**Background**

Workshops that saw, sand or coat wood panels still feed many of their lines by hand: two people lift each board off a stack. They need a vacuum panel loader with a lift table and an outfeed conveyor. It takes boards one at a time from a stack and hands them to the next machine.

**Goals**

- Carry a stack of up to 3,000 kg, 2,440 x 1,250 mm, and at least 500 mm high, on a level floor without a pit.
- Handle single boards up to 2,440 x 1,250 mm, 3 to 30 mm thick and up to 50 kg.
- Feed five full-size boards a minute.
- Send each board out squared to one long edge, at 20 m/min or faster.
- Drop neither board nor stack when power or air fails, or at an emergency stop.
- Give the loader's travelling guides a life of at least 12,000 running hours.

**Constraints**

- Stacks roll in at the infeed end from a roller line 500 mm high. The table's front stays clear, so that a truck can also set them down.
- The next machine takes boards at 900 mm.
- Floor space is 6 x 3 m, floor leads included. Extraction ducts limit the height to 2.0 m. The control cabinet stands elsewhere.
- The machine arrives in units of no more than 1,000 kg each, for the customer's truck.
- Supply is three-phase 380 V, 50 Hz, and air at 6 bar.
- It works indoors in wood dust, inside the line's safety fence.
- About 60 machines a year are built by a fabrication shop that cuts, welds and machines. No moulds or casting patterns will be made. Parts too long for the shop's deburring tumbler have to be brushed by hand.

# The design

**What the stack and the board ask for**

There are two very different loads. The stack weighs 29.4 kN and moves slowly; a board weighs 0.49 kN and moves quickly. I give each its own unit, with the conveyor as a third. This also helps to keep each unit under the mass limit.

The longest board must land clear of the stack it came from, so the carry has to exceed 2,440 mm. I set it at 2,460 mm. The top of the stack is presented at 900 to 920 mm, close to the conveyor's 900 mm, so the head needs only a short stroke.

**Raising three tonnes without a pit**

One large lengthwise scissor would avoid keeping several rams level. But with 2 m arms folded to the same height it lies at about 5 degrees, against 8 degrees for 1.2 m arms, and the thrust in the arms grows 1.7 times. I choose three narrow scissors working across the deck. The outer two stand 185 mm from the deck's ends, so an incoming stack can't tip it.

Each set has one 63 mm ram with a 410 mm stroke. The roller top travels from about 348 to 1,051 mm. The worst force comes at the bottom, where the deck rises four times as fast as the ram. Stack, deck and half the scissors weigh 34.6 kN: 34.6 x 4.00 / 3 = 46.1 kN a ram, or 148 bar. The pump gives 165 bar. A 30 mm pin in double shear then sees 46,100 / (2 x 707) = 33 MPa. The outer arms bend most at their middle bore: 5,800 x 594 / (2 x 32,400) = 53 MPa.

A flow divider keeps the rams together, and they bottom after each stack to level again. A check valve holds the load, and each ram has a burst valve. The arms are S355 plate, 20 mm thick; the shafts are 42CrMo4 in PTFE-lined bushes, which suit slow swinging in dust.

**Rolling the stack in**

Ten rollers, 76 x 3 mm, share the stack. With 2.94 kN spread over 1,250 mm and bearings 1,364 mm apart, the bending moment is 0.54 kN m and the stress 45 MPa. Uneven stack bearers may double that safely in S235.

Chain loops lead from roller to roller, so the roller pitches follow from whole links: 183, 230 and 262 mm. The 130 N m gearmotor pulls 130 / 0.038 = 3.4 kN at the roller face, 12% of the stack's weight. It hangs beyond the infeed end with its plate 15 mm under the roller top, so the stack rolls in over it.

**Reaching over from one side**

A portal with legs on both sides would be stiffer, but its front legs would stand where the truck works. I put a beam on three posts behind the table and the conveyor, and let an arm carry the head 1,020 mm forward of the beam's middle.

Head, board and arm give about 1.4 kN m about the rails, which are 140 mm apart. With three blocks on each rail, a front block carries 1.4 / 0.14 / 3 = 3.3 kN, plus 0.34 kN of weight. Against its rated 47.3 kN, with a shock factor of 1.4 and six boards a minute, that gives about 21,000 hours. Two blocks a rail would give about 6,500, so three it is.

The shuttle's pinion, 160 mm across, runs at 187 rpm: 1.56 m/s. Accelerating 215 kg at 1.4 m/s² takes 301 N; the gearmotor gives 33 / 0.08 = 412 N, which leaves the rest for friction and its rotor. Hydraulic buffers of 330 J stand behind the end switches, for 290 J of moving mass and rotor. A motor that still pushes with its peak 630 N adds 630 x 0.05 = 32 J. That leaves only 8 J, so the buffer's maker has to confirm the size.

An air cylinder with a 160 mm stroke lifts the head between two 30 mm guide rods. With its tail rod it pushes 2,803 mm² x 0.6 MPa = 1,680 N, against 1,080 N of head and board. An electric spindle could stop anywhere, but two end positions are enough here, because the bars float.

**Gripping boards of different widths**

Suction cups would need moving or valving for each board size. Two bars with a foam sponge have 48 cells each, and every cell is fed through a 0.8 mm hole, so an uncovered cell leaks little. At 40 kPa the cells hold 96 x 714 mm² x 0.04 = 2.7 kN, over five times the heaviest board.

If the air fails, the open cells beside a narrow board let the vacuum out within seconds. A 50-litre receiver with its own non-return valve therefore feeds ejectors and head. Below 5 bar the shuttle stops and the head sets the board down, for which I allow 4 s. Two ejectors at 200 l/min then use 27 litres of free air, and the head 3. From 5 bar down to 4 the receiver gives 36, even though it cools as it empties.

Each bar hangs on two sprung stems with 40 mm of float. The lowered sponge stands 8 mm below the conveyor's top, so a 30 mm board uses 38 mm of that float. One stem's pin sits in a slot, which lets the bar tilt on an uneven stack.

**Squaring within a 2.2 m conveyor**

A 1,250 mm board has to move 461 mm sideways. Rollers skewed by 5 degrees would need more than 5 m for that. Instead, six cross belts run between the rollers. The roller bed drops 12 mm below the belts, they carry the board against a fixed edge, and the bed rises again. Between the belts the edge reaches 1 mm below their top, so a 3 mm board can't slip under.

An 80 mm air cylinder turns two linked rocker shafts. Levers of 100 mm and cranks of 60 mm turn its 3.0 kN into 5.0 kN of lift, for about 2 kN of bed and board. The outfeed rollers are 58 mm over their rubber and turn at 140 rpm, or 25 m/min. Round belts drive them: they need no oil near the boards.

**Frames from saw and laser, accuracy from the grinder**

At 60 machines a year, frames are mostly S235 tube, angle and plate, sawn or laser-cut and welded. Welding distorts, so accuracy comes afterwards: rail seats, rack ledge and carriage plate carry 0.5 mm of stock and are ground once welded. Arm bores are cut small and reamed in one jig. Stubs, wheels and pulleys are turned. Parts too long for the tumbler are brushed by hand, and none needs a mould or casting pattern. Conveyor beams and vacuum bars are sawn from 6063 extrusions, whose slots take brackets without drilling.

Rams, power pack, air receiver, gearmotors, bearings, rails, rack, valves and sensors are bought.

**Leads, assembly and service**

A drag chain of 75 mm bend radius behind the beam takes power, signals and air to the arm. Deck sensor leads follow the scissor arms round their middle pivots. The leads come together in a box on the middle post. The air receiver stands on the floor under the beam's rear edge, between the middle and the last post.

The scissors are built aside, rolled under the base's wheel lips and screwed down; deck, rollers and chains follow. The conveyor is built from its legs up. Posts, beam, rails, carriage, arm and head come last. For service, two loose 280 mm chocks block the wheels under the empty raised deck. Shutting off the air unit doesn't empty the receiver, so that has a lockable vent valve of its own.

**Check against the brief**

Two needs are missed: pressure switches for the rams, and a check for two boards stuck together. The model that follows has neither yet, and both hold up its release.

- *Stack of 3,000 kg:* 148 of 165 bar by calculation, if it is spread over the deck; whether the 17 bar left covers friction and the flow divider's losses is to be tested. Missed for a short, heavy stack at one end, which can overload one ram. Each ram needs a pressure switch that stops the table first; its setting, and the lower weight allowed for short stacks, have to be worked out.
- *Stack height of 500 mm:* met, 920 - 348 = 572 mm. At that height a full-size stack weighs 3,000 kg only above 1,700 kg/m³, so wood never uses the full rating without a pit. A stack over 1,052 - 500 = 552 mm would hit the raised sponge as it rolls in, so the head must then wait over the conveyor.
- *Boards:* met for size and 50 kg. The float takes every thickness, but how a 3 mm board sags and peels between the bars is to be tested. A full-size 30 mm board stays within 50 kg only below about 546 kg/m³. Missed for two boards stuck together, which nothing detects; separation is to be tested. A thickness check on the lifted board must stop the shuttle when two hang there; which sensor can tell 3 mm from 6 mm has to be tested.
- *Five a minute:* to be tested. The shuttle and head strokes take 7.5 s. Rolling a full board off the conveyor takes 2.44 / 0.42 = 5.8 s, which leaves about 6 s of the 12 for setting down, squaring and the bed's strokes.
- *Squared, 20 m/min, 900 mm:* met for speed, 25 m/min, and height; squareness to be tested, above all with 3 mm boards, which droop where they overhang the last belt by 400 mm. If they slip under the edge there, they need a support beyond that belt.
- *Nothing drops:* valves hold the stack and the head, and the ejectors keep sucking without power. An emergency stop, or the fence's door switch, locks the head and leaves the vacuum on. Without air, non-return valves hold the vacuum; how long that lasts on porous board is to be tested. Under a narrow board the open cells let it out within seconds, so the receiver feeds ejectors and head until the board is set down; whether the ejectors hold such a board down to 4 bar is to be tested. A power cut can stop the compressor too, and without 24 V the head would lock in mid-air. A buffer in the control cabinet therefore gives the head's valve and the controls 5 A for 10 s, against the 4 s allowed for setting down.
- *Guide life:* met by calculation, 21,000 hours against 12,000; how much of that wood dust takes is to be tested.
- *Infeed at 500 mm:* met. With limit switches alone the operator would have to jog to that height, so a third switch at the wheel track sees the wheels' shaft some 20 mm below it. The controller then runs the pump for about a second more, timed at installation, and stops the table. This takes one more PLC input.
- *Front clear:* met, but tight for the longest stacks. The posts stand behind the table, but the conveyor juts 0.5 m in front of it, and its infeed sensor's shelf leaves only 25 mm beside the end of a 2,440 mm stack.
- *Space:* met, about 5.2 x 2.7 m of the 6 x 3 m with floor leads, and 1,735 mm high of 2,000.
- *Units under 1,000 kg:* to be weighed. The whole is estimated at 1,660 kg, and the lift table at about half.
- *Supply:* met, with 380 V motors and 6 bar air.

While it is squared, a full-length board overhangs the conveyor's outfeed end by about 200 mm, 12 mm below line height, so the next machine has to leave that space free; the buyer has yet to confirm that it does. Two more clearances are tight. At full height the scissors' middle sleeve passes the ram by 1.9 mm, and the longest board lands 20 mm clear of the stack. Whether weld tolerances and the stack's placing use these up has to be worked out before release.

design.py (build123d, millimetres) builds the pieces and their assembly, and ends with product, the parts list, where each made piece names the folder of its shop programs. Its other words: bodies: what moves as one, the first standing still; joins: how the copies of a body hold; joints: a tree, each at 0 in the pose drawn; flexible: thin and springy; stops: copies that meet at the end of a range; loops: pins that close a linkage; couples: gears, screws, belts and cables; springs: their two ends; cables: drawn only; order: each copy with the way it comes from, and how far; show: about six seconds of the product at work; stands: false if it is held, hung or bolted down; mounted: what a wall, door or bench holds; carries: the load of its use; yearly: how many are made in a year; spec: the ratings, loads, sizes and flows of such a product; drives: what moves each axis; tools: tool points with their payload. Part 1 of 6:

FILE: design.py
"""Vacuum panel loader: hydraulic roller lift table, cantilever gantry with two sponge vacuum bars, outfeed conveyor with cross belts."""

import math
from itertools import accumulate

from build123d import *


UP, DOWN, RIGHT, LEFT, BACK, FRONT = (0, 0, 1), (0, 0, -1), (1, 0, 0), (-1, 0, 0), (0, 1, 0), (0, -1, 0)

# Fasteners
PITCH = {3: 0.5, 4: 0.7, 5: 0.8, 6: 1, 8: 1.25, 10: 1.5, 12: 1.75, 16: 2}
CLEAR = {3: 3.4, 4: 4.5, 5: 5.5, 6: 6.6, 8: 9, 10: 11, 12: 13.5, 16: 17.5}  # ISO 273, medium
CAP_HEAD = {3: (5.5, 2.5), 4: (7, 3), 5: (8.5, 4), 6: (10, 5), 8: (13, 6), 10: (16, 8), 12: (18, 10), 16: (24, 14)}  # ISO 4762: head, key
COUNTERBORE = {4: 8, 8: 15}  # DIN 974-1
FLANGE_HEAD = {8: (18, 13, 8.1), 10: (22.3, 15, 9.2)}  # DIN 6921: flange, flats, height
WASHERS = {8: (8.4, 16, 1.6), 16: (17, 30, 3), 20: (21, 37, 3)}  # ISO 7089: bore, outside, thickness
LOCK_NUTS = {6: (10, 5.2, 7), 8: (13, 6.8, 9.2), 16: (24, 10.5, 16)}  # with a nylon insert: flats, thread, height
SINK_D = 18  # countersink for ISO 10642 M8
ANCHOR_D = 18  # for M16 floor anchors
LEAD = 1  # lead-in chamfer
AIR_PORT, AIR_PITCH, AIR_THREAD_L, FITTING_H = 13.16, 1.337, 7, 26  # G1/4
SENSOR_D, SENSOR_PITCH, SENSOR_NOSE, SENSOR_TAIL = 18, 1, 14, 62  # M18 x 1 barrel with an M12 plug
LUG_D, LUG_T, LUG_L, LUG_BARREL = 15, 1, 19, 5.6  # ring terminal M8, DIN 46234

# Pillow block UCP204
JOURNAL_D, JOURNAL_FIT = 20, 19.98
PILLOW_H, PILLOW_BOLTS, PILLOW_R, PILLOW_W = 33.3, 95, 31.7, 22
PILLOW_FOOT, PILLOW_SLOT = (127, 38, 14), (18, 13)
RING_D, RING_SHORT, RING_LONG, RING_SCREW = 28.2, 12.7, 18.3, 14.5

# Low pillow block KP004, which stays under the top of the conveyor's rollers
LOW_PILLOW_H, LOW_PILLOW_BOLTS, LOW_PILLOW_R, LOW_PILLOW_W = 28, 80, 27, 16
LOW_PILLOW_FOOT, LOW_PILLOW_HOLE = (100, 20, 9), 10
LOW_RING_D, LOW_RING_SHORT, LOW_RING_LONG, LOW_RING_SCREW = 26, 6, 15, 11.5

# Round pressed-steel flange bearing PF204
ROUND_D, ROUND_T, ROUND_BOLTS, ROUND_CUP, ROUND_RELIEF = 90, 4, 71.5, (52, 18), 55  # its three screws locate it; the cup stands free in a hole

# Chain ISO 606 10B-1 and its sprockets
CHAIN_P, CHAIN_ROLLER, CHAIN_INNER, CHAIN_OUTER, CHAIN_H = 15.875, 10.16, 9.65, 16.6, 14.7
SPROCKET_N, SPROCKET_T, SPROCKET_OD, SPROCKET_HUB, SPROCKET_L, ROW_GAP = 15, 9.1, 83, 54, 30, 26
SPROCKET_R = CHAIN_P / 2 / math.sin(math.pi / SPROCKET_N)
SHORT_LINKS, MIDDLE_LINKS, LONG_LINKS, LINE_LINKS = 38, 44, 48, 58
CENTRES = {links: (links - SPROCKET_N) / 2 * CHAIN_P for links in (SHORT_LINKS, MIDDLE_LINKS, LONG_LINKS, LINE_LINKS)}
KEYS = {18: (6, 2.5, 2.8), 20: (6, 2.5, 2.8), 25: (8, 3, 3.3)}  # DIN 6885 by shaft: width, height over the shaft, depth in the hub
KEY_L, KEY_H, KEY_SEAT = 28, 6, 3.5

# Deck frame
DECK_L, DECK_W, DECK_TOP = 2300, 1420, 500
TUBE_W, TUBE_H, TUBE_R, RIM_WALL, CROSS_WALL = 50, 100, 6, 5, 4
BAY_W, BAY_DROP, DECK_PLATE_T = 270, 10, 8
WHEEL_TOP = DECK_TOP - BAY_DROP - DECK_PLATE_T
BAY_L = DECK_W - 2 * TUBE_W
SETS_X = [TUBE_W + BAY_W / 2, DECK_L / 2, DECK_L - TUBE_W - BAY_W / 2]
DECK_SENSORS_Y, DECK_SENSOR_Z = (160, 620), DECK_TOP + 5
VENT_D, NUT_BAR, PLUG_WELD_D = 5, (25, 10), 14

# Deck rollers
ROLLER_D, ROLLER_WALL, ROLLER_FACE = 76, 3, 1300
PLUG_L, PLUG_RIM, PLUG_BORE, PLUG_PLAY, STUB_PRESS = 25, 4, 25, 0.2, 0.07
STUB_D, BEARING_OFF, IDLE_JOURNAL, DRIVE_JOURNAL = 28, 32, 32, 100
COLLAR_L = BEARING_OFF - RING_LONG
ROLLER_LINKS = [MIDDLE_LINKS] * 2 + [LONG_LINKS] * 2 + [SHORT_LINKS] + [LONG_LINKS] * 2 + [MIDDLE_LINKS] * 2
ROLLER_GAPS = [CENTRES[links] for links in ROLLER_LINKS]
ROLLERS_X = list(accumulate(ROLLER_GAPS, initial=(DECK_L - sum(ROLLER_GAPS)) / 2))
ROLLER_Z = DECK_TOP + PILLOW_H
ROLLER_END_Y = (DECK_W + ROLLER_FACE) / 2
NUT_BAR_Y = DECK_W - ROLLER_END_Y - BEARING_OFF - TUBE_W / 2  # from the middle of a deck side
CHAIN_Y = DECK_W + 20  # inner row
STUB_KEY = CHAIN_Y + ROW_GAP / 2 - ROLLER_END_Y

# Deck drive and guard
SLOPE = 15  # of the motor's hood
CHAIN_SLOPE = 20  # of its chain: motor and plate lie 15 mm or more under the stack that rolls in over them
CHAIN_LEAD = CHAIN_SLOPE * SPROCKET_N / 360 - 0.5  # in pitches
DECK_MOTOR_X = ROLLERS_X[0] - CENTRES[SHORT_LINKS] * math.cos(math.radians(CHAIN_SLOPE))
DECK_MOTOR_Z = ROLLER_Z - CENTRES[SHORT_LINKS] * math.sin(math.radians(CHAIN_SLOPE))
DECK_MOTOR_Y, MOTOR_PLATE_H, MOTOR_PLATE_T, TENSION = 1340, 170, 10, 12
GEAR_CASE_D, GEAR_CASE_L, GEAR_NOSE_D, GEAR_NOSE_L, GEAR_BOLTS, GEAR_SHAFT_D, GEAR_SHAFT_L = 164, 82, 70, 68, 92, 25, 106
MOTOR_71, MOTOR_80, MOTOR_90 = (138, 213), (156, 237), (176, 280)  # IEC frames: diameter, length
MOTOR_BOX, MOTOR_BOX_AT, MOTOR_GLAND_GAP, GLAND_D, GLAND_L = (44, 84, 84), 95, 36, 20, 20
GUARD_W, GUARD_SKIRT, GUARD_BACK, GUARD_T = 136, 57, 150, 2
GUARD_X, GUARD_Y, GUARD_TOP, HOOD_L = -20, ROLLER_END_Y + 4, 592, 215
GUARD_L = DECK_L - GUARD_X
NOTCH_TOP, NOTCH_MOUTH, NOTCH_Z = 90, 120, 30
PAN_DROP, PAN_W, PAN_T, PAN_START, PAN_TAB = GUARD_BACK + 2, GUARD_Y + GUARD_W - DECK_W, 3, 22, (90, 190)
GUARD_POST_D, GUARD_POST_Y = 20, DECK_W - TUBE_W / 2
GUARD_POST_H = GUARD_TOP - GUARD_T - DECK_TOP
GUARD_POSTS_X = [(ROLLERS_X[k] + ROLLERS_X[k + 1]) / 2 for k in (0, 3, 5, 8)]

# Lift base
ANGLE, ANGLE_T, SET_W, TRACK_L = 70, 7, 300, 1400
BASE_L = SETS_X[-1] - SETS_X[0] + SET_W
BASE_ANCHORS = (-700, 0, 700)
BASE_PAD, DECK_PAD, PAD_T = (206, 180), (256, 110), 12  # folded, the outer arms dip past the ends of the base pad
RAM_PAD = (SET_W - 2 * ANGLE_T, 130)
THRUST_BAR = (190, 15, 15)
TRACK_TIE, TIE_BOLT_Z = (SET_W - 2 * ANGLE_T, 10, 50), 35
LIP, LIP_Y, LIP_SEAM = (410, 25, 8), 315, 3
CHOCK, CHOCK_GAP = (280, 50, 30), 700
PACK_X, PACK_Y, PACK_PLATE, PACK_BOLTS, PACK_AXIS = 1750, 1720, (260, 400, 10), (170, 170), 125
PACK_BLOCK, PACK_FOOT, PACK_TANK, PACK_PORTS, PACK_COIL = (110, 130, 130), (200, 200, 5), (180, 380), (-34, 0, 34), 60
DIVIDER, PACK_EARTH, DECK_EARTH, EARTH_LANE = (110, 60, 70), ((100, 135), (-100, 135)), 42, (1520, 1560)

# Scissors
ARM_L, ARM_T, ARM_END_R, ARM_HUMP, ARM_KNEE = 1200, 20, 26, 66, 390
SHAFT_D, SHAFT_FIT, BUSH_D = 30, 29.96, 34  # bushes ISO 3547
CLIP_GROOVE, CLIP_SLOT, CLIP_T = 28.6, 1.6, 1.5  # DIN 471 30 x 1.5
SHIM_RING = (30.1, 42, 1.5)  # DIN 988 30 x 42; its thickness is picked to suit a welded frame, which may be 3.2 wider than drawn
CLIP_EDGE, CLIP_PLAY = 7, SHIM_RING[2] + 0.3
WHEEL_D, WHEEL_TREAD, WHEEL_HUB, HUB_W, WHEEL_SPACER_L = 80, 36, 44, 50, 8
SLEEVE_D, SLEEVE_WALL, SLEEVE_BORE, SLEEVE_L = 42.4, 6, 31.5, 108
SPACER_L, SPACER_PLAY, SIDE_PLAY = 29, 1, 0.5
INNER_X = SLEEVE_L / 2  # inside faces of the arms, from the middle of a set
OUTER_X = INNER_X + ARM_T + SPACER_L + 2 * SPACER_PLAY
OUTBOARD_X = INNER_X + ARM_T + SIDE_PLAY + HUB_W / 2  # blocks beside the inner arms
LOW_WHEEL_X = OUTBOARD_X + WHEEL_SPACER_L + SIDE_PLAY
INBOARD_X = OUTER_X - SIDE_PLAY - HUB_W / 2  # wheels and blocks between the outer arms
RAM_FOOT_W, FOOT_BLOCK_W = 40, 30  # folded, the inner arms pass outside the blocks of the ram's foot
FOOT_X = (RAM_FOOT_W + FOOT_BLOCK_W) / 2 + SIDE_PLAY
FOOT_FACE = FOOT_X + FOOT_BLOCK_W / 2 + SIDE_PLAY
TIE_AT = 450
BLOCK_L, BLOCK_H, BLOCK_BOLTS, BLOCK_BOLT_OFF = 90, 55, 62, 6
BLOCK_AXIS = WHEEL_D / 2 - PAD_T
PIVOT_Y, LOW_Z, HIGH_Z = 1315, ANGLE_T + WHEEL_D / 2, WHEEL_TOP - WHEEL_D / 2
ARM_SIN = (HIGH_Z - LOW_Z) / ARM_L
ARM_COS = math.sqrt(1 - ARM_SIN**2)
WHEEL_Y = PIVOT_Y - ARM_L * ARM_COS
WHEEL_RUN = (127, 495)  # where the lower wheels stand at both ends of the lift
LIMITS_Y = (115, 495, 169)  # the switches see the end of the wheels' shaft some 20 mm of lift before each end, and before the rollers' top rises to 500
SWING_IN, SWING_Z, ROLL_IN = 3, 28, 100  # a set rolls back under the lips with its heel raised, and swings down between the thrust bars

# Rams 63 x 410: they lift the roller top from 350 to 1050
RAM_Y, RAM_EYE_AT = 645, (520, -7)
PIN_SCREW, OUTER_PINS = 8, [(-ARM_L / 2, 0, 180), (ARM_L / 2, 0, 0)]  # each pin's place in its arm, and its set screw's angle
INNER_PINS = OUTER_PINS + [(0, 0, 90), (*RAM_EYE_AT, -80)]
RAM_BORE, RAM_ROD, RAM_TUBE, RAM_STROKE, RAM_CLOSED = 63, 40, 73, 410, 611.5
RAM_EYE, RAM_FOOT, RAM_NECK, RAM_BASE, RAM_PISTON, RAM_GLAND = 52, 56, 34, 15, 40, 50
RAM_EYE_W = SLEEVE_L - 2 * SPACER_PLAY
RAM_PORT_AT, RAM_PORT_OFF, RAM_PORT_D, RAM_PORT_L, RAM_PORT_LEAN = 80, 47, 20, 45, 10
RAM_TOP_Y = (PIVOT_Y + WHEEL_Y) / 2 + RAM_EYE_AT[0] * ARM_COS - RAM_EYE_AT[1] * ARM_SIN
RAM_TOP_Z = (LOW_Z + HIGH_Z) / 2 + RAM_EYE_AT[0] * ARM_SIN + RAM_EYE_AT[1] * ARM_COS
RAM_OUT = math.hypot(RAM_TOP_Y - RAM_Y, RAM_TOP_Z - LOW_Z) - RAM_CLOSED

# Gantry
BEAM_X, BEAM_Y, BEAM_TOP = 2480, 1750, 1205
BEAM_L, BEAM_W, BEAM_H, BEAM_WALL, BEAM_R, BEAM_CAP_T = 3600, 200, 120, 6, 10, 4
POST_W, POST_WALL, POST_PITCH = 200, 5, 1340
POSTS_X = [BEAM_X + k * POST_PITCH for k in (-1, 0, 1)]
POST_FOOT, POST_FOOT_T, POST_ANCHORS, GUSSET = 320, 15, 265, (55, 150, 10)
FLANGE_L, FLANGE_W, FLANGE_T, FLANGE_BOLTS = 280, 216, (12, 15), (244, 150)
POST_TOP = BEAM_TOP - BEAM_H - sum(FLANGE_T)
POST_L = POST_TOP - POST_FOOT_T
POST_BACK = BEAM_Y + POST_W / 2
GRINDING_STOCK = 0.5  # it comes off the beam's bars and the carriage plate after welding and straightening
SEAT_BAR = (30, 12)
SEAT_W, SEAT_H = (size - GRINDING_STOCK for size in SEAT_BAR)
RAIL_X, RAIL_L, RAIL_GAP = 2370, 3270, 140
RAIL_W, RAIL_H, RAIL_WAIST, RAIL_PITCH, RAIL_SINK_D, RAIL_SINK = 28, 26, 20.5, 80, 14, 12  # profile rail 30
RAIL_HOLES = [(k - (RAIL_L // RAIL_PITCH) / 2) * RAIL_PITCH for k in range(RAIL_L // RAIL_PITCH + 1)]
RAIL_Z = BEAM_TOP + SEAT_H
RUNNER, RUNNER_STEEL, RUNNER_GAP, RUNNER_BOLTS, RUNNER_TAP = (120.4, 60, 45), 93, 6, (60, 40), 10
MODULE, PINION_N, PINION_W, PINION_HUB, PINION_L, PINION_HOLE, BACKLASH = 2, 80, 18, 50, 32, 20, 0.15
PINION_R, PINION_SCREW = MODULE * PINION_N / 2, (PINION_W + PINION_L) / 2
RACK_TEETH, RACK_LEAD, RACK_W, RACK_HOLE_Z, RACK_SINK = 456, 101, 20, 7, 7
RIB, LEDGE_BAR = (12, 50), (10, 35)
LEDGE_Z = LEDGE_BAR[1] - GRINDING_STOCK
RACK_L = RACK_TEETH * math.pi * MODULE
RACK_HOLES = [k * 200 for k in range(-7, 8)]
TRAVEL = (1070, 3680)  # of the head's middle
SET_DOWN_X = 3610  # there the tail of the longest board has left the stack
CARRIAGE_ENDS = (-205, 405)  # from the head's middle
STOP, STRIKER = (40, 55, 45), (20, 25, 50)  # stops and buffers lie between the rails, lower than the rack
BUFFER_D, BUFFER_PITCH, BUFFER_L, BUFFER_STROKE, BUFFER_Y = 33, 1.5, 138, 50, 37  # shock absorber M33 x 1.5
BUFFER_ROD, BUFFER_BUTTON, BUFFER_RING = 10, (25, 12), (40, 6.5)
BUFFER_NOSE = BUFFER_L - BUFFER_RING[1] - LEAD  # from its lock ring
BUFFER_REACH = BUFFER_NOSE + BUFFER_STROKE
SWITCH, SWITCH_FOOT, SWITCH_BOLTS, SWITCH_Y, SWITCH_LEAD_Z = (40, 20, 53), (70, 20, 6), 56, -25, 27
SWITCH_LEADS = (40, 440)  # end and slow-down switch, before each buffer
TRAY_X, TRAY, TRAY_T, TRAY_Z = 1565, (1750, 104, 34), 2, 1170
LOOP_X, LOOP_R, LINK_P, LINK_H, LINK_W, LINK_T, BAND_D = 1070, 75, 38, 28, 94, 3, 18  # drag chain
CHAIN_END_L, CHAIN_END_BOLTS = 40, 60
CHAIN_END_X = TRAY_X + (TRAY[0] - CHAIN_END_L) / 2
LOOP_Y, LOOP_Z = BEAM_Y + (BEAM_W + TRAY[1]) / 2, TRAY_Z + TRAY_T + LINK_H / 2 + LOOP_R
BUFFERS_X = [head + end for head, end in zip(TRAVEL, CARRIAGE_ENDS)]
STOPS_X = (BUFFERS_X[0] - BUFFER_REACH + STOP[0] / 2, BUFFERS_X[1] + BUFFER_REACH - STOP[0] / 2)
SWITCHES_X = [x + inward * lead for x, inward in zip(BUFFERS_X, (1, -1)) for lead in SWITCH_LEADS]
STACK_SENSOR_Y, STACK_SENSOR_Z = 1770, 920  # the table stops when the top board, or at last the chain guard, reaches this height
STOP_BUTTON_Z, STOP_BOX, STOP_BOX_BOLTS, STOP_GLAND_Z, BUTTON_PLATE_W = 950, (68, 68, 53), 50, 20, 70
AIR_UNIT_Z, AIR_UNIT_BOLTS, AIR_UNIT_EARS, AIR_UNIT_AXIS, AIR_UNIT_PORT = 760, 84, 25, 48, 55
PRESSURE_SWITCH = (-42, -70, AIR_UNIT_AXIS)  # its plug
AIR_BRANCH = (PRESSURE_SWITCH[0], 0, AIR_UNIT_AXIS + 30)  # the conveyor's outlet
RECEIVER_AT, RECEIVER = (3495, 1884), (300, 800, 60)  # in line with the drag chain's air hose; diameter, height, height of its foot
RECEIVER_PLATE, RECEIVER_ANCHORS, RECEIVER_PORTS = (290, 290, 6), 240, 120
MAIN_BOX, MAIN_BOX_Z, MAIN_BOX_BOLTS = (540, 220, 110), 360, (140, 160)
MAIN_GLANDS = ([24 * k + 12 for k in range(-11, 11)], [-190, -160, -130, PRESSURE_SWITCH[0]])  # below, above
EARTH_STUDS, EARTH_STUD_Z, EARTH_STUD_L = ((1, -80), (-1, -80), (-1, -40)), 90, 16  # side of the box and height
POST_EARTH, LINE_EARTH_X = (130, 60), 2820
BOX_WALL, GLAND_Z, TERMINAL_W = 2, 50, 44

# Carriage and arm; x from the head's middle
HEAD_X, HEAD_Y = 1530, 730
CARRIAGE_T = 15 - GRINDING_STOCK
RUNNERS_X = (-121, 0, 121)  # each front one bears 3.7 kN of its 47.3 with the rated board: some 20000 hours
CARRIAGE_Z = RAIL_Z + RUNNER[2]
ARM_Z = CARRIAGE_Z + CARRIAGE_T
PINION_X, PINION_WINDOW = 320, (120, 26)
PINION_Z = BEAM_TOP + LEDGE_Z + RACK_W - MODULE + PINION_R
UPRIGHT_W, UPRIGHT_T, UPRIGHT_Y, UPRIGHT_NOTCH = 110, 10, BEAM_Y - 31, 32
UPRIGHT_HOLE = 10  # ISO 273, coarse: the backlash is set in this play
WORM_50 = dict(offset=50, half=60, width=92, neck=90, bolts=60, screw=8, shaft=25, reach=55, motor=MOTOR_80)
SHUTTLE_WORM = dict(WORM_50, neck=70, motor=MOTOR_71)
CASE_TAP = 14
BAR_L, BAR_T, BAR_H, ARM_W = 1320, 15, 100, 250
BAR_Y = BEAM_Y + BEAM_W / 2 - BAR_L / 2
FLOOR_W = ARM_W - 2 * BAR_T
SHIM_T, CLEAT_BOLT, CLEAT_TAP = 2, 16, 32
CLEAT = (FLOOR_W - 2 * SHIM_T, 60, 50)
NOSE_L, NOSE_T = 450, 15
VALVE_PLATE_L, VALVE_PLATE_T, VALVE_Y = 300, 8, 1400
VALVES, VALVE_BOLTS, VALVE_PORTS, VALVE_PORT_Z = (120, 120, 26), 104, (-45, -15, 15, 45), 14
VALVE_COVER, VALVE_COVER_Y = (80, 44, 42), 34
ARM_BOX, ARM_BOX_BOLTS, ARM_BOX_Y = (200, 80, 95), (170, 50), 1705
STRAP_T, STRAP_BOLTS = 8, (ARM_W - BAR_T, 50)
ARM_GLANDS = ([-72, -36, 0, 36, 72], [72])  # in front, behind
TOW_X, TOW_W, TOW_T, TOW_BOLTS, TOW_BOLT_Z, TOW_TAP = -(ARM_W - BAR_T) / 2, 30, 4, 15, 17, 17
TOW_Z = LOOP_Z + LOOP_R - LINK_H / 2

# Head lift: air cylinder 63 x 160, mounting face to ISO 15552
STROKE, CYLINDER_BORE, CYLINDER_W, CYLINDER_L, CYLINDER_CAP, CYLINDER_END, CYLINDER_PORT = 160, 63, 75, 222, 32, 22, 13
CYLINDER_BOLTS, CYLINDER_PILOT, CYLINDER_BOSS, STROKE_NUT = 56.5, 45, (36, 6), (36, 56)
CUSHION_D, CUSHION_L = 30, 14
PISTON_ROD, ROD_THREAD, ROD_PITCH, ROD_THREAD_L = 20, 16, 1.5, 32
GUIDE_GAP, GUIDE_L, ROD_PLAY = 340, 290, 0.04
GUIDE_BUSH = dict(bore=30, d=45, length=123, flange=74, flange_t=10, bolts=42.4, screw=6, sink=6)
STEM_BUSH = dict(bore=20, d=32, length=42, flange=54, flange_t=8, bolts=30.4, screw=5, sink=5)

# Head
HEAD_PLATE, HEAD_TOP = (320, 460, 10), ARM_Z - 16
ROD_SHOULDER = HEAD_TOP + WASHERS[ROD_THREAD][2] - ARM_Z - NOSE_T
PROFILE_L, PROFILE_GAP, PROFILE_W, PROFILE_H, HEAD_BOLTS = 1600, 420, 40, 80, 260
PROFILE_TOP = HEAD_TOP - HEAD_PLATE[2]
HANGER_L, HANGER_W, HANGER_BOLTS, STEM_GAP = 700, 80, 48, 600
VACUUM_GAP, VACUUM_L, VACUUM_W, VACUUM_H, VACUUM_WALL, VACUUM_R, VACUUM_TOP = 1420, 1204, 130, 58, 4, 8, 1130
VACUUM_SLOTS, VACUUM_PORTS, BAR_CAP_T, BAR_CAP_SINK, GASKET_T, GASKET_SET = 60, 1120, 18, 9, 2, 1.6
PORT_RIB = (30, 9)  # the roof is thicker where the fittings go in
CORNER_SCREWS, CORNER_BOSS, CORNER_SINK = (VACUUM_W - 2 * VACUUM_R, VACUUM_H - 2 * VACUUM_R), 10, 5
SPONGE_W, SPONGE_T, CELL, CELL_PITCH, CELL_ROWS, CELL_COUNT, NOZZLE_D = 124, 20, (40, 20), 50, 56, 24, 0.8  # cells
SPONGE_Z = VACUUM_TOP - VACUUM_H - SPONGE_T  # lowered, it reaches 8 under the conveyor's top and 28 under the stack's
STEM_FOOT, STEM_CAP = (96, 60, 10), (38, 14)  # the cap is the float switch's target
STEM_LUG_R, STEM_LUG_T, STEM_LUG_GAP, STEM_LUG_HOLE, STEM_LUG_SLOT = 11, 4, 21, 6.2, 10
STEM_PIN, STEM_PIN_AT = (6, 30), 8  # ISO 8742
STEM_PIN_Z = VACUUM_TOP + STEM_FOOT[2] + STEM_LUG_R
STEM_L = PROFILE_TOP - STEM_BUSH["flange_t"] + STEM_BUSH["length"] - STEM_PIN_Z + STEM_PIN_AT
SPRING_D, SPRING_WIRE, SPRING_COILS, SPRING_FREE = 28, 2.8, 9, 90  # 4.3 N/mm: 57 N as it hangs, 178 N on the stack
SPRING_Z = STEM_PIN_Z + STEM_LUG_R + WASHERS[STEM_BUSH["bore"]][2]
SPRING_L = PROFILE_TOP - STEM_BUSH["flange_t"] - SPRING_Z
FLOAT = PROFILE_TOP - PROFILE_H - VACUUM_TOP
TILT = math.degrees(FLOAT / STEM_GAP)
FLOAT_SWITCH_Y = 274  # from the head's middle; it leaves 3 mm to a stem's cap and 12 mm to the risen stem
EJECTOR, EJECTOR_BOLTS, EJECTOR_PORTS, EJECTOR_FILTER, EJECTOR_SOCKET = (44, 170, 52), 140, (-55, 0, 55), 40, 12
NAME_PLATE, RATING_PLATE, RATING_PLATE_X, CAP_T = (316, 72, 1), (250, 110, 1), 3350, 4

# Cables and hoses
POWER_D, MULTI_D, ENCODER_D, SIGNAL_D, OIL_D, AIR_D, SUPPLY_D, BEND = 10, 9, 7, 5, 14, 10, 12, 4  # the bend radius in diameters
LANE_Y, LANE_GAP, OIL_LANES = 2080, 12, (1505, 1485, 1505)  # on the floor behind the posts and the base
COIL_Y, COIL_R, FLOOR_COIL, HEAD_SAG = 1290, 100, (-200, 1600, 105), 125

# Aluminium profiles, slot 8
SLOT_MOUTH, SLOT_LIP, SLOT_W, SLOT_SIDE, SLOT_DEEP, CORE_D, CORE_TAP = 8.2, 4.5, 16, 8.6, 12.6, 6.8, 22
PROFILE_WALL, PROFILE_R, BEAM_FLUTE, BAR_FLUTE = 2.5, 3, (4, 1), (10, 1.5)

# Conveyor frame
LINE_Z, LINE_X, LINE_L = 900, 3530, 2200
NEAR_Y, MIDDLE_Y, FAR_Y = -410, 25, 1590
SIDE_W, SIDE_H, SIDE_WALL, SIDE_SLOTS, SIDE_TOP = 50, 270, 3, 170, 768
SIDE_Z, SIDE_BOTTOM = SIDE_TOP - SIDE_H / 2, SIDE_TOP - SIDE_H
LOW_SLOT, HIGH_SLOT = SIDE_Z - SIDE_SLOTS / 2, SIDE_Z + SIDE_SLOTS / 2
JOIN_T, WIDE_JOIN, WIDE_JOIN_BOLTS, NARROW_JOIN_H = 8, 96, 66, 210
LEGS_X, LEG_W, LEG_D, LEG_T, LEG_LIFT = (LINE_X - 600, LINE_X + 600), 260, 80, 4, 60
LEG_BOLTS, LEG_BOLT_Z, LEG_HEAD_BOLTS, CHEEK_W, CHEEK_H = 180, 130, 170, 60, 75
LEG_L = SIDE_BOTTOM - JOIN_T - LEG_LIFT
SHOE_W, SHOE_D, SHOE_L, SHOE_SLOT = 240, 72, 190, 70
LEG_FOOT, LEG_ANCHORS = (280, 110, 10), 150
CROSS_H, BEARER_X, BEARER_UP = 160, 2770, 20
CROSS_Z, CROSS_CORES = SIDE_BOTTOM - CROSS_H / 2, CROSS_H - PROFILE_W
CROSS_END, NECK_LAP, NECK_BOLTS, NECK_HOLE = MIDDLE_Y - SIDE_W / 2 - ANGLE, 240, (26, 9), (84, 30, (107, 60))
CROSS_L, BEARER_L = FAR_Y + SIDE_W / 2 - LEG_D - 2 * JOIN_T - CROSS_END, MIDDLE_Y - NEAR_Y - SIDE_W - 2 * JOIN_T
NECK_L = CROSS_END - NEAR_Y - SIDE_W / 2 - JOIN_T
BRACKETS_X, BRACKET, BRACKET_TOP, BRACKET_CAP = (2720, 3590, 4600), (80, 50, 6), 882, (96, 90, 8)
COVER, COVER_X, COVER_SCREW, COVER_EDGE, ANGLE_EDGE = (2000, 70, 15), 3610, 21, 12, 22
COVER_RELIEF, BELT_RELIEF_W, CAP_RELIEF_W = 3, 50, 100  # in its underside
MASTS_X, MAST, MAST_TOP, JIB, JIB_R = (3070, 3730, 4300), (70, 40, 5), 940, (310, 50, 25, 3), 4.5
EYE, EYE_BOLTS, EYE_AT, EYE_SINK = (34, 20, 7), 24, 125, 4
HOLDER_W, HOLDER_T, HOLDER_FOOT, HOLDER_LEG, HOLDER_AXIS, HOLDER_BOLTS, HOLDER_EDGE = 46, 3, 45, 55, 36, 24, 14
INFEED_X, INFEED_Y, INFEED_Z, INFEED_H, INFEED_FLAG = 2440, -41, 694, 180, (116, 44)
SHELF_L, SHELF_BOLT_X = 83, 2454
INFEED_EYE, INFEED_EYE_AT, INFEED_EYE_BOLTS, INFEED_EYE_SINK = (60, 44, 20), 86, 44, 9

BED_RISE, LINE_PITCH, LINE_ROLLERS = 24, 180, 12
LINE_TUBE, LINE_WALL, LAGGING, GLUE_GAP = 54, 2, 2, 0.1
LINE_D = LINE_TUBE + 2 * LAGGING
LINE_AXIS = LINE_Z - BED_RISE - LINE_D / 2
LINE_ROLLERS_X = [LINE_X + (k - (LINE_ROLLERS - 1) / 2) * LINE_PITCH for k in range(LINE_ROLLERS)]
BED_Y, BED_TOP = (-20, 1488), LINE_AXIS - LOW_PILLOW_H  # the backs of its two rails
BED_L, BED_H, BED_FLANGE, BED_T, BED_NOTCH = 2110, 115, 50, 4, (56, 65)  # section and notches
LINE_BEARING_OFF = COLLAR_L + LOW_RING_LONG
BED_TIE, BED_TIE_Z = (40, 40, 3, 4.5), SIDE_TOP + 3  # its underside
BELT_D, BELT_GAP, GROOVE_W = 6, 16, 7.2
PULLEY_D, PULLEY_W, PULLEY_PITCH_D, PULLEY_SPIGOT = 58, 44, 54, 20
BELT_Y = BED_Y[1] - PULLEY_W / 2
LONG_TUBE_L = BED_Y[1] - PULLEY_W - BED_Y[0] - PLUG_RIM
SHORT_OFF, SHORT_TUBE_L, SHORT_HUB_L, SHORT_COLLAR = 54, 246, 46, 18  # a short roller overhangs the near bearing of each long one
SPRING_PIN = (6, 1.2, 50)  # ISO 8752
SPOOL_ENDS, SPOOL_SCREW, SPOOL_DROP = (-16, 30), 21, 190
SPOOL_SPAN = math.hypot(LINE_PITCH / 2, SPOOL_DROP)
SADDLE_W, SADDLE_DEEP, SADDLE_UP = 180, 73, 100  # it carries the rollers' motor

# Cross belts: they run between the rollers, and carry a board against the edge of the bearing cover
LANES_X = [x + LINE_PITCH / 2 for x in LINE_ROLLERS_X[::2]]
FLAT_BELT, BELT_WHEEL_D, BELT_WHEEL_W, BELT_RIM = (30, 3), 90, 38, (94, 3)
BELT_HUB, BELT_HUB_SEAT = (54, 25), 34
LINE_SHAFT_Y, LINE_SHAFT_Z, TAIL_Y = -360, LINE_Z - BED_RISE / 2 - FLAT_BELT[1] - BELT_WHEEL_D / 2, 1395
LINE_SHAFT_X, LINE_SHAFT_L = 2580, 2010
LANE_TUBE, LANE_L, LANE_TOP = (40, 25, 2, 4), 1655, LINE_SHAFT_Z + BELT_WHEEL_D / 2
STAND_T, STAND_FOOT, STAND_BOLT, STAND_H = 4, 36, 22, 110
TAIL_REACH, TAIL_NECK, TAIL_SLOT, TAIL_SLEEVE = 320, (145, 13, 44), 30, 20
BEARING_STAND, STAND_EDGE, STAND_BOLTS_AT = (110, 70, 110), 15, 44
STANDS_X = [x + 142 for x in LANES_X]
LEAN = 28  # of the belts' chain
LINE_MOTOR_X = BEARER_X + PROFILE_W / 2
LINE_MOTOR_Y = LINE_SHAFT_Y + CENTRES[LINE_LINKS] * math.sin(math.radians(LEAN))
LINE_MOTOR_Z = LINE_SHAFT_Z - CENTRES[LINE_LINKS] * math.cos(math.radians(LEAN))
LINE_CHAIN_X = LINE_MOTOR_X + 28
LINE_PINS_X = [LINE_CHAIN_X + ROW_GAP / 2] + [x - (BELT_WHEEL_W + BELT_HUB[1]) / 2 for x in LANES_X]
DRIVE_PLATE_W, DRIVE_PLATE_BOLTS = 130, 90
DRIVE_PLATE_UP = SIDE_Z + BEARER_UP + PROFILE_W / 2 - LINE_MOTOR_Z  # from the gearbox's axis to the bearer's upper slot
LINE_GUARD_R, LINE_GUARD_L, LINE_GUARD_DEEP, LINE_GUARD_POSTS = 53, 380, 54, (70, 220)

# Bed lift: an air cylinder 80 x 40 turns two rocker shafts, whose cranks carry the bed
JACK_BORE, JACK_ROD, JACK_STROKE, JACK_CLOSED, JACK_Y, JACK_SLOPE = 80, 25, 40, 290, 1295, 35
JACK_W, JACK_L, JACK_FOOT, JACK_CAP, JACK_BOLTS, JACK_PORT = 95, 168, 36, 38, 72, 18  # ISO 15552
ROCKERS_X, ROCKER_Z, ROCKER_COLLAR = (2625, 3925), 665, 36
SEAT_ANGLE, ROCKER_SEAT_L, JACK_SEAT_L, SEAT_BOLTS, ROCKER_OFF = (100, 65, 8), 130, 90, 56, 45
ROCKER_Y, ROCKER_L = (MIDDLE_Y + FAR_Y) / 2, FAR_Y - MIDDLE_Y - SIDE_W - 2 * (ROCKER_OFF + BEARING_OFF)
LEVER_L, LEVER_T, LEVER_HUB_R, LEVER_R, LEVER_PLAY = 100, 15, 32, 20, 0.5
CRANK_L, CRANK_GAP = LEVER_L * BED_RISE / JACK_STROKE, 1315  # between the cranks of one shaft
ROCK = math.degrees(math.asin(JACK_STROKE / 2 / LEVER_L))  # each way from level cranks
CRANK_X, CRANK_Z = CRANK_L * math.cos(math.radians(ROCK)), ROCKER_Z - BED_RISE / 2
JACK_X = ROCKERS_X[0] + LEVER_L * math.sin(math.radians(JACK_SLOPE + ROCK)) + JACK_CLOSED * math.cos(math.radians(JACK_SLOPE))
JACK_Z = ROCKER_Z + LEVER_L * math.cos(math.radians(JACK_SLOPE + ROCK)) - JACK_CLOSED * math.sin(math.radians(JACK_SLOPE))
TIE_ROD_W, TIE_ROD_Y, LUG_SLOT = 30, 1180, (20, 16.2)
SHOULDER_D, SHOULDER_THREAD, SHOULDER_HEAD, SMALL_BUSH_D = 16, (12, 18), (24, 11, 8), 18  # ISO 7379 in bushes ISO 3547
BED_VALVE, BED_VALVE_FOOT, BED_VALVE_BOLTS, BED_VALVE_PORTS, BED_VALVE_Y = (30, 110, 32), (30, 150, 6), 132, (38, 12, -38), 850


# ---------------------------------------------------------------- sections and features


def on(x, y, z, way=UP, along=None):
    """A place whose own z points that way, and whose own x points along."""
    return Location(Plane((x, y, z), x_dir=along or (BACK if way in (LEFT, RIGHT) else RIGHT), z_dir=way))


def pair(gap, middle=0):
    return [middle - gap / 2, middle + gap / 2]


def four(gap_x, gap_y, z=0, x=0, y=0):
    return [(u, v, z) for u in pair(gap_x, x) for v in pair(gap_y, y)]


def drill(d, mouths, depth, way=UP):
    """Holes into the face that looks that way."""
    with Locations(*[on(*mouth, way) for mouth in mouths]):
        Cylinder(d / 2, depth, align=(Align.CENTER, Align.CENTER, Align.MAX), mode=Mode.SUBTRACT)


def countersink(d, mouths, way=UP):
    with Locations(*[on(*mouth, way) for mouth in mouths]):
        Cone(d / 4, d / 2, d / 4, align=(Align.CENTER, Align.CENTER, Align.MAX), mode=Mode.SUBTRACT)


def boss(d, feet, height, way=UP):
    with Locations(*[on(*foot, way) for foot in feet]):
        Cylinder(d / 2, height, align=(Align.CENTER, Align.CENTER, Align.MIN))


def block(size, feet=((0, 0, 0),), mode=Mode.ADD):
    with Locations(*feet):
        Box(*size, align=(Align.CENTER, Align.CENTER, Align.MIN), mode=mode)


def rounded(length, width, corner=4, middle=(0, 0), plane=Plane.XY):
    with BuildSketch(plane) as outline:
        with Locations(middle):
            RectangleRounded(length, width, corner)
    return outline.sketch


def slots(length, width, middles, angle=0, plane=Plane.XY):
    with BuildSketch(plane) as outline:
        with Locations(*[middle[:2] for middle in middles]):
            SlotOverall(length, width, rotation=angle)
    return outline.sketch


def polygon(points, plane=Plane.XY):
    with BuildSketch(plane) as outline:
        Polygon(*points, align=None)
    return outline.sketch


def hexagon(flats, z):
    with BuildSketch(Plane.XY.offset(z)) as outline:
        RegularPolygon(flats / 2, 6, major_radius=False)
    return outline.sketch


def box_section(width, height, wall, corner):
    with BuildSketch(Plane.YZ) as section:
        RectangleRounded(width, height, corner)
        RectangleRounded(width - 2 * wall, height - 2 * wall, corner - wall, mode=Mode.SUBTRACT)
    return section.sketch


def angle_section(width, height, wall):
    return polygon([(0, 0), (width, 0), (width, wall), (wall, wall), (wall, height), (0, height)], Plane.YZ)


def folded_section(width, first_leg, second_leg, thick):
    """Sheet that lies on z = 0 with a leg bent up at y = 0 and, unless it is 0, another at y = width; inner radius 1.5 t."""
    inner, high = 1.5 * thick, 2 * max(first_leg, second_leg)
    wide = width if second_leg else 2 * width
    with BuildSketch(Plane.YZ) as section:
        with Locations((wide / 2, high / 2)):
            RectangleRounded(wide, high, inner + thick)
            RectangleRounded(wide - 2 * thick, high - 2 * thick, inner, mode=Mode.SUBTRACT)
        last = second_leg or first_leg
        Polygon((0, 0), (width, 0), (width, last), (width / 2, last), (thick, first_leg), (0, first_leg), align=None, mode=Mode.INTERSECT)
    return section.sketch


def profile_section(width, height, wall, corner, grooves, cores, webs):
    """A hollow extrusion. grooves: (y, z, turn) of each T-slot's mouth; cores: screw channels; webs: (y, z, wide, high)."""
    floor = SLOT_W / 2 - (SLOT_DEEP - SLOT_SIDE)
    groove = [(floor, -SLOT_DEEP), (SLOT_W / 2, -SLOT_SIDE), (SLOT_W / 2, -SLOT_LIP), (SLOT_MOUTH / 2, -SLOT_LIP), (SLOT_MOUTH / 2, 1)]
    lining = [(floor + 1, -SLOT_DEEP - wall), (SLOT_W / 2 + wall, -SLOT_SIDE - 1.5), (SLOT_W / 2 + wall, 0)]
    mouths = [Location((y, z), turn) for y, z, turn in grooves]
    with BuildSketch(Plane.YZ) as section:
        RectangleRounded(width, height, corner)
        RectangleRounded(width - 2 * wall, height - 2 * wall, max(corner - wall, 1), mode=Mode.SUBTRACT)
        for y, z, wide, high in webs:
            with Locations((y, z)):
                Rectangle(wide, high)
        with Locations(*cores):
            Circle(7)
        with Locations(*mouths):
            Polygon(*lining, *[(-u, v) for u, v in lining[::-1]], align=None)
        with Locations(*mouths):
            Polygon(*groove, *[(-u, v) for u, v in groove[::-1]], align=None, mode=Mode.SUBTRACT)
        with Locations(*cores):
            Circle(CORE_D / 2, mode=Mode.SUBTRACT)
    return section.sketch


def slotted_section(width, height, wall, levels, webs=()):
    """A profile with a slot above and below, and at each level a screw channel between two side slots."""
    grooves = [(0, height / 2, 0), (0, -height / 2, 180)] + [(side * width / 2, z, -90 * side) for side in (-1, 1) for z in levels]
    return profile_section(width, height, wall, PROFILE_R, grooves, [(0, z) for z in levels], [(0, z, width - wall, wall) for z in webs])


def fluted(section, width, flute):
    """With a shallow groove along the middle of each side."""
    high, deep = flute
    with BuildSketch(Plane.YZ) as grooves:
        with Locations(*[(y, 0) for y in pair(width)]):
            Rectangle(2 * deep, high)
    return section - grooves.sketch


def tapped_profile(section, length, cores):
    with BuildPart() as profile:
        extrude(section, amount=length / 2, both=True)
        for x, way in zip(pair(length), (LEFT, RIGHT)):
            drill(8, [(x, y, z) for y, z in cores], CORE_TAP, way)
    return profile.part


def round_tube(d, wall, length):
    with BuildPart() as tube:
        with BuildSketch():
            Circle(d / 2)
            Circle(d / 2 - wall, mode=Mode.SUBTRACT)
        extrude(amount=length / 2, both=True)
    return tube.part


def keyed_bore(d, length):
    """Bore and keyway to DIN 6885 along z, the keyway toward +x."""
    width, _, depth = KEYS[d]
    Cylinder(d / 2, 2 * length, mode=Mode.SUBTRACT)
    Box(d / 2 + depth, width, 2 * length, align=(Align.MIN, Align.CENTER, Align.CENTER), mode=Mode.SUBTRACT)


# ---------------------------------------------------------------- lift base and scissors


def make_base_rail():
    with BuildPart() as rail:
        extrude(angle_section(ANGLE, ANGLE, ANGLE_T), amount=BASE_L / 2, both=True)
        drill(ANCHOR_D, [(x, (ANGLE + ANGLE_T) / 2, ANGLE_T) for x in BASE_ANCHORS], ANGLE_T)
        drill(CLEAR[8], [(x - DECK_L / 2, 0, TIE_BOLT_Z) for x in SETS_X], ANGLE_T, FRONT)
    return rail.part


def make_track():
    with BuildPart() as track:
        extrude(angle_section(ANGLE, ANGLE, ANGLE_T), amount=TRACK_L / 2, both=True)
    return track.part


def make_switch_track():
    with BuildPart() as track:
        add(make_track())
        drill(SENSOR_D, [(y - DECK_W / 2, 0, LOW_Z) for y in LIMITS_Y], ANGLE_T, FRONT)
    return track.part


def make_track_tie():
    """Closes a pair of tracks at one end; its bolt draws a base rail up for welding."""
    with BuildPart() as tie:
        block(TRACK_TIE)
        drill(8, [(0, TRACK_TIE[1] / 2, TIE_BOLT_Z - ANGLE_T)], TRACK_TIE[1], BACK)
    return tie.part


def make_track_lip():
    """Lies 1 mm over the hub of a lower wheel, and holds it down when the load stands behind the ram's foot."""
    with BuildPart() as lip:
        block(LIP)
    return lip.part


def block_pad(size, bolt_x, shift=0):
    with BuildPart() as pad:
        extrude(rounded(*size, middle=(0, shift)), amount=PAD_T)
        drill(10, four(2 * bolt_x, BLOCK_BOLTS, PAD_T), PAD_T)
    return pad.part


def make_base_pad():
    """Welded to both tracks and to the rear tie, which keeps the ram's push from tipping it."""
    tie_face = (DECK_W + TRACK_L) / 2 - TRACK_TIE[1] - PIVOT_Y
    return block_pad(BASE_PAD, INBOARD_X - BLOCK_BOLT_OFF, tie_face - BASE_PAD[1] / 2)


def make_ram_pad():
    """Welded to the flanges and the upright legs of both tracks."""
    return block_pad(RAM_PAD, FOOT_X)


def make_deck_pad():
    with BuildPart() as pad:
        add(block_pad(DECK_PAD, OUTBOARD_X - BLOCK_BOLT_OFF))
        drill(8, [(0, DECK_EARTH, PAD_T)], PAD_T)
    return pad.part


def make_thrust_bar():
    """Takes the ram's push off the screws of two pivot blocks."""
    with BuildPart() as bar:
        block(THRUST_BAR)
    return bar.part


def make_service_chock():
    """Set on edge in a track, between a wheel and the front tie, it holds the empty deck up; where that stops by itself, the gap is 297."""
    with BuildPart() as chock:
        block(CHOCK)
    return chock.part


def make_pack_plate():
    length, width, thick = PACK_PLATE
    front = (DECK_W + TRACK_L) / 2 + ANGLE - PACK_Y
    with BuildPart() as plate:
        extrude(rounded(length, width, middle=(0, front + width / 2)), amount=thick)
        drill(8, four(*PACK_BOLTS, thick) + [(x, y, thick) for x, y in PACK_EARTH], thick)
    return plate.part


def arm_outline():
    end = ARM_L / 2
    with BuildSketch() as outline:
        with BuildLine():
            for s in (1, -1):
                FilletPolyline((s * end, s * ARM_END_R), (-s * ARM_KNEE, s * ARM_HUMP), (-s * end, s * ARM_END_R), radius=ARM_HUMP)
                ThreePointArc((-s * end, s * ARM_END_R), (-s * (end + ARM_END_R), 0), (-s * end, -s * ARM_END_R))
        make_face()
    return outline.sketch


def pin_screws(pins):
    """Where a set screw bears on each pin; z points out along its hole."""
    return [Location((x, y, ARM_T / 2), turn) * on(SHAFT_FIT / 2, 0, 0, RIGHT) for x, y, turn in pins]


def scissor_arm(pins, bushes=()):
    with BuildPart() as arm:
        extrude(arm_outline(), amount=ARM_T, dir=UP)
        for d, x, y in [(SHAFT_D, x, y) for x, y, _ in pins] + [(BUSH_D, x, y) for x, y in bushes]:
            drill(d, [(x, y, ARM_T)], ARM_T)
            countersink(d + LEAD, [(x, y, ARM_T)])
        with Locations(*[tip * Pos(0, 0, -LEAD) for tip in pin_screws(pins)]):
            Cylinder(PIN_SCREW / 2, ARM_HUMP, align=(Align.CENTER, Align.CENTER, Align.MIN), mode=Mode.SUBTRACT)
    return arm.part


def make_inner_arm():
    return scissor_arm(INNER_PINS)


def make_outer_arm():
    return scissor_arm(OUTER_PINS, [(0, 0)])


def drilled_tube(length):
    """The raw bore is drilled out to pass a shaft."""
    return round_tube(SLEEVE_D, (SLEEVE_D - SLEEVE_BORE) / 2, length)


def make_arm_sleeve():
    """For welding, a mandrel centres it on the holes of the inner arms."""
    return drilled_tube(SLEEVE_L)


def make_arm_spacer():
    return drilled_tube(SPACER_L)


def make_wheel_spacer():
    return drilled_tube(WHEEL_SPACER_L)


def make_arm_tie():
    return round_tube(SLEEVE_D, SLEEVE_WALL, 2 * OUTER_X)


def clipped_shaft(face):
    """A shaft with a circlip groove just beyond each of two faces."""
    r, groove, start = SHAFT_FIT / 2, CLIP_GROOVE / 2, face + CLIP_PLAY
    end = face + CLIP_EDGE
    half = [(r, start), (groove, start), (groove, start + CLIP_SLOT), (r, start + CLIP_SLOT), (r, end - LEAD), (r - LEAD, end), (0, end)]
    with BuildPart() as shaft:
        revolve(polygon([(x, -z) for x, z in half[::-1]] + half, Plane.XZ), Axis.Z)
    return shaft.part


def make_scissor_shaft():
    return clipped_shaft(OUTER_X + ARM_T)


def make_wheel_shaft():
    return clipped_shaft(LOW_WHEEL_X + HUB_W / 2)


def make_ram_pin():
    return clipped_shaft(INNER_X + ARM_T)


def make_foot_pin():
    return clipped_shaft(FOOT_FACE)


def make_track_wheel():
    with BuildPart() as wheel:
        boss(WHEEL_D, [(0, 0, -HUB_W / 2)], WHEEL_TREAD)
        chamfer(wheel.edges().filter_by(GeomType.CIRCLE), LEAD)
        boss(WHEEL_HUB, [(0, 0, 0)], HUB_W / 2)
        drill(BUSH_D, [(0, 0, HUB_W / 2)], HUB_W)
        countersink(BUSH_D + 2 * LEAD, [(0, 0, HUB_W / 2)])
    return wheel.part

def block_bolts(off):
    return [(x, BLOCK_H - BLOCK_AXIS, off) for x in pair(BLOCK_BOLTS)]


def bush_block(width, bolt_off):
    with BuildPart() as pivot:
        block((BLOCK_L, BLOCK_H, width), [(0, BLOCK_H / 2 - BLOCK_AXIS, -width / 2)])
        drill(BUSH_D, [(0, 0, width / 2)], width)
        countersink(BUSH_D + LEAD, [(0, 0, width / 2)])
        drill(CLEAR[10], block_bolts(bolt_off), BLOCK_H, BACK)
    return pivot.part


def make_pivot_block():
    return bush_block(HUB_W, BLOCK_BOLT_OFF)


def make_foot_block():
    return bush_block(FOOT_BLOCK_W, 0)


# ---------------------------------------------------------------- deck


def deck_tube(height, wall, sensors=()):
    z = DECK_SENSOR_Z - HOLDER_FOOT + HOLDER_EDGE - (DECK_TOP - TUBE_H / 2)
    with BuildPart() as tube:
        extrude(box_section(TUBE_W, height, wall, TUBE_R), amount=BAY_L / 2, both=True)
        drill(VENT_D, [(0, 0, -height / 2)], wall, DOWN)
        for y in sensors:
            drill(4, [(x, -TUBE_W / 2, z) for x in pair(HOLDER_BOLTS, y - DECK_W / 2)], wall, FRONT)
    return tube.part


def bearing_bolts(z):
    return [(x, NUT_BAR_Y, z) for roller in ROLLERS_X for x in pair(PILLOW_BOLTS, roller - DECK_L / 2)]


def make_deck_nut_bar():
    """Gives the bearings' bolts their thread. Bolts draw it up to a deck side's top wall, and it is plug-welded under each bearing."""
    width, thick = NUT_BAR
    with BuildPart() as bar:
        block((DECK_L - 2 * CAP_T, width, thick), [(0, NUT_BAR_Y, 0)])
        drill(10, bearing_bolts(thick), thick)
    return bar.part


def make_deck_side():
    with BuildPart() as side:
        extrude(box_section(TUBE_W, TUBE_H, RIM_WALL, TUBE_R), amount=DECK_L / 2 - CAP_T, both=True)
        drill(CLEAR[10], bearing_bolts(TUBE_H / 2), RIM_WALL)
        drill(PLUG_WELD_D, [(x - DECK_L / 2, NUT_BAR_Y, TUBE_H / 2) for x in ROLLERS_X], RIM_WALL)
    return side.part


def make_deck_side_cap():
    with BuildPart() as cap:
        extrude(rounded(TUBE_W, TUBE_H, TUBE_R), amount=CAP_T)
    return cap.part


def make_deck_end():
    return deck_tube(TUBE_H, RIM_WALL, [DECK_W / 2])


def make_deck_cross_tube():
    return deck_tube(TUBE_H - 2 * BAY_DROP, CROSS_WALL)


def make_deck_sensor_tube():
    return deck_tube(TUBE_H - 2 * BAY_DROP, CROSS_WALL, DECK_SENSORS_Y)


def make_deck_plate():
    with BuildPart() as plate:
        extrude(rounded(BAY_W, BAY_L, 8), amount=DECK_PLATE_T)
    return plate.part


def make_deck_motor_plate():
    length, along = MOTOR_PLATE_H / 2 - DECK_MOTOR_X, Plane(Rot(0, 0, -SLOPE))
    with BuildPart() as plate:
        extrude(rounded(length, MOTOR_PLATE_H, middle=(DECK_MOTOR_X + length / 2, 0)), amount=MOTOR_PLATE_T)
        extrude(slots(GEAR_NOSE_D + 1 + TENSION, GEAR_NOSE_D + 1, [(0, 0)], plane=along), amount=MOTOR_PLATE_T, mode=Mode.SUBTRACT)
        extrude(slots(CLEAR[8] + TENSION, CLEAR[8], four(GEAR_BOLTS, GEAR_BOLTS), plane=along), amount=MOTOR_PLATE_T, mode=Mode.SUBTRACT)
    return plate.part


def make_deck_roller_tube():
    return round_tube(ROLLER_D, ROLLER_WALL, ROLLER_FACE - 2 * PLUG_RIM)


def roller_plug(d, wall):
    """The end of a roller; its outer face lies on z = 0."""
    with BuildPart() as plug:
        boss(d, [(0, 0, 0)], PLUG_RIM, DOWN)
        boss(d - 2 * wall - PLUG_PLAY, [(0, 0, 0)], PLUG_L, DOWN)
        chamfer(plug.edges().group_by(Axis.Z)[0], LEAD)
        drill(PLUG_BORE, [(0, 0, 0)], PLUG_L)
        chamfer(plug.edges().group_by(Axis.Z)[-1], LEAD)
    return plug.part


def make_deck_roller_plug():
    return roller_plug(ROLLER_D, ROLLER_WALL)


def stub_axle(journal, seat=PLUG_BORE + STUB_PRESS, collar=STUB_D):
    """It goes into a plug or a tube up to its collar, which also stops the bearing's inner ring."""
    with BuildPart() as stub:
        boss(seat, [(0, 0, 0)], PLUG_L, DOWN)
        boss(collar, [(0, 0, 0)], COLLAR_L)
        boss(JOURNAL_FIT, [(0, 0, COLLAR_L)], journal)
        ends = stub.edges().group_by(Axis.Z)
        chamfer(ends[0] + ends[-1], LEAD)
    return stub.part


def make_idle_stub():
    return stub_axle(IDLE_JOURNAL)


def make_drive_stub():
    floor = Plane.YZ.offset(JOURNAL_D / 2 - KEY_SEAT)
    with BuildPart() as stub:
        add(stub_axle(DRIVE_JOURNAL))
        extrude(slots(KEY_L, KEYS[JOURNAL_D][0], [(0, STUB_KEY)], 90, floor), amount=KEY_H, mode=Mode.SUBTRACT)
    return stub.part


def guard_notch(x):
    corners = [(x - NOTCH_TOP / 2, NOTCH_Z), (x + NOTCH_TOP / 2, NOTCH_Z), (x + NOTCH_MOUTH / 2, GUARD_SKIRT), (x - NOTCH_MOUTH / 2, GUARD_SKIRT)]
    extrude(polygon(corners, Plane.XZ), amount=GUARD_T, both=True, mode=Mode.SUBTRACT)


def make_chain_guard():
    """Lies on its top; x runs back from the motor end."""
    with BuildPart() as guard:
        extrude(folded_section(GUARD_W, GUARD_SKIRT, GUARD_BACK, GUARD_T), amount=GUARD_L, dir=LEFT)
        for x in ROLLERS_X:
            guard_notch(GUARD_X - x)
        drill(CLEAR[8], [(GUARD_X - x, GUARD_POST_Y - GUARD_Y, GUARD_T) for x in GUARD_POSTS_X], GUARD_T)
    return guard.part


def make_motor_hood():
    lean = math.tan(math.radians(SLOPE))
    start = 3 * GUARD_T * lean
    with BuildPart() as hood:
        extrude(Pos(start, 0, 0) * folded_section(GUARD_W, GUARD_SKIRT, GUARD_BACK, GUARD_T), amount=HOOD_L - start, dir=RIGHT)
        mitre = polygon([(0, 0), (GUARD_BACK * lean, GUARD_BACK), (0, GUARD_BACK)], Plane.XZ)
        extrude(mitre, amount=GUARD_W, both=True, mode=Mode.SUBTRACT)
    return hood.part


def make_guard_end():
    with BuildPart() as end:
        extrude(rounded(GUARD_W, GUARD_BACK, 2.5 * GUARD_T), amount=GUARD_T)
    return end.part


def make_chain_pan():
    """Closes the guard from below."""
    with BuildPart() as pan:
        extrude(polygon([(0, 0), (GUARD_L - PAN_START, 0), (GUARD_L - PAN_START, PAN_W), (0, PAN_W)]), amount=PAN_T)
    return pan.part


def make_hood_pan():
    """Its tab reaches the motor plate."""
    (start, end), tab = PAN_TAB, DECK_MOTOR_Y + MOTOR_PLATE_T - GUARD_Y
    corners = [(PAN_START, 0), (start, 0), (start, tab), (end, tab), (end, 0), (HOOD_L, 0), (HOOD_L, GUARD_W), (PAN_START, GUARD_W)]
    with BuildPart() as pan:
        extrude(polygon(corners), amount=PAN_T)
    return pan.part


def tapped_post(height):
    with BuildPart() as post:
        boss(GUARD_POST_D, [(0, 0, 0)], height)
        drill(8, [(0, 0, height)], CORE_TAP)
    return post.part


def make_guard_post():
    return tapped_post(GUARD_POST_H)


def make_sensor_holder():
    with BuildPart() as holder:
        extrude(folded_section(HOLDER_FOOT, HOLDER_LEG, 0, HOLDER_T), amount=HOLDER_W / 2, both=True)
        drill(CLEAR[4], [(x, HOLDER_FOOT - HOLDER_EDGE, HOLDER_T) for x in pair(HOLDER_BOLTS)], HOLDER_T)
        drill(SENSOR_D, [(0, 0, HOLDER_AXIS)], HOLDER_T, FRONT)
    return holder.part


def infeed_bolts(z):
    return [(x, HOLDER_FOOT - HOLDER_EDGE, z) for x in pair(HOLDER_BOLTS)]


def make_infeed_shelf():
    """Juts past the infeed end of the middle beam; x runs back from the holder's upright."""
    with BuildPart() as shelf:
        extrude(Pos(HOLDER_FOOT, 0, 0) * angle_section(ANGLE, ANGLE, ANGLE_T), amount=SHELF_L, dir=LEFT)
        drill(CLEAR[8], [(x, 0, HIGH_SLOT - INFEED_Z + ANGLE_T) for x in pair(HOLDER_BOLTS, INFEED_X - SHELF_BOLT_X)], ANGLE_T, FRONT)
        drill(6, [(y, MIDDLE_Y - SIDE_W / 2 - INFEED_Y + x, z) for x, y, z in infeed_bolts(ANGLE_T)], ANGLE_T)
    return shelf.part


def infeed_seat():
    return on(INFEED_EYE_AT, STAND_T, INFEED_H - INFEED_FLAG[1] / 2, BACK)
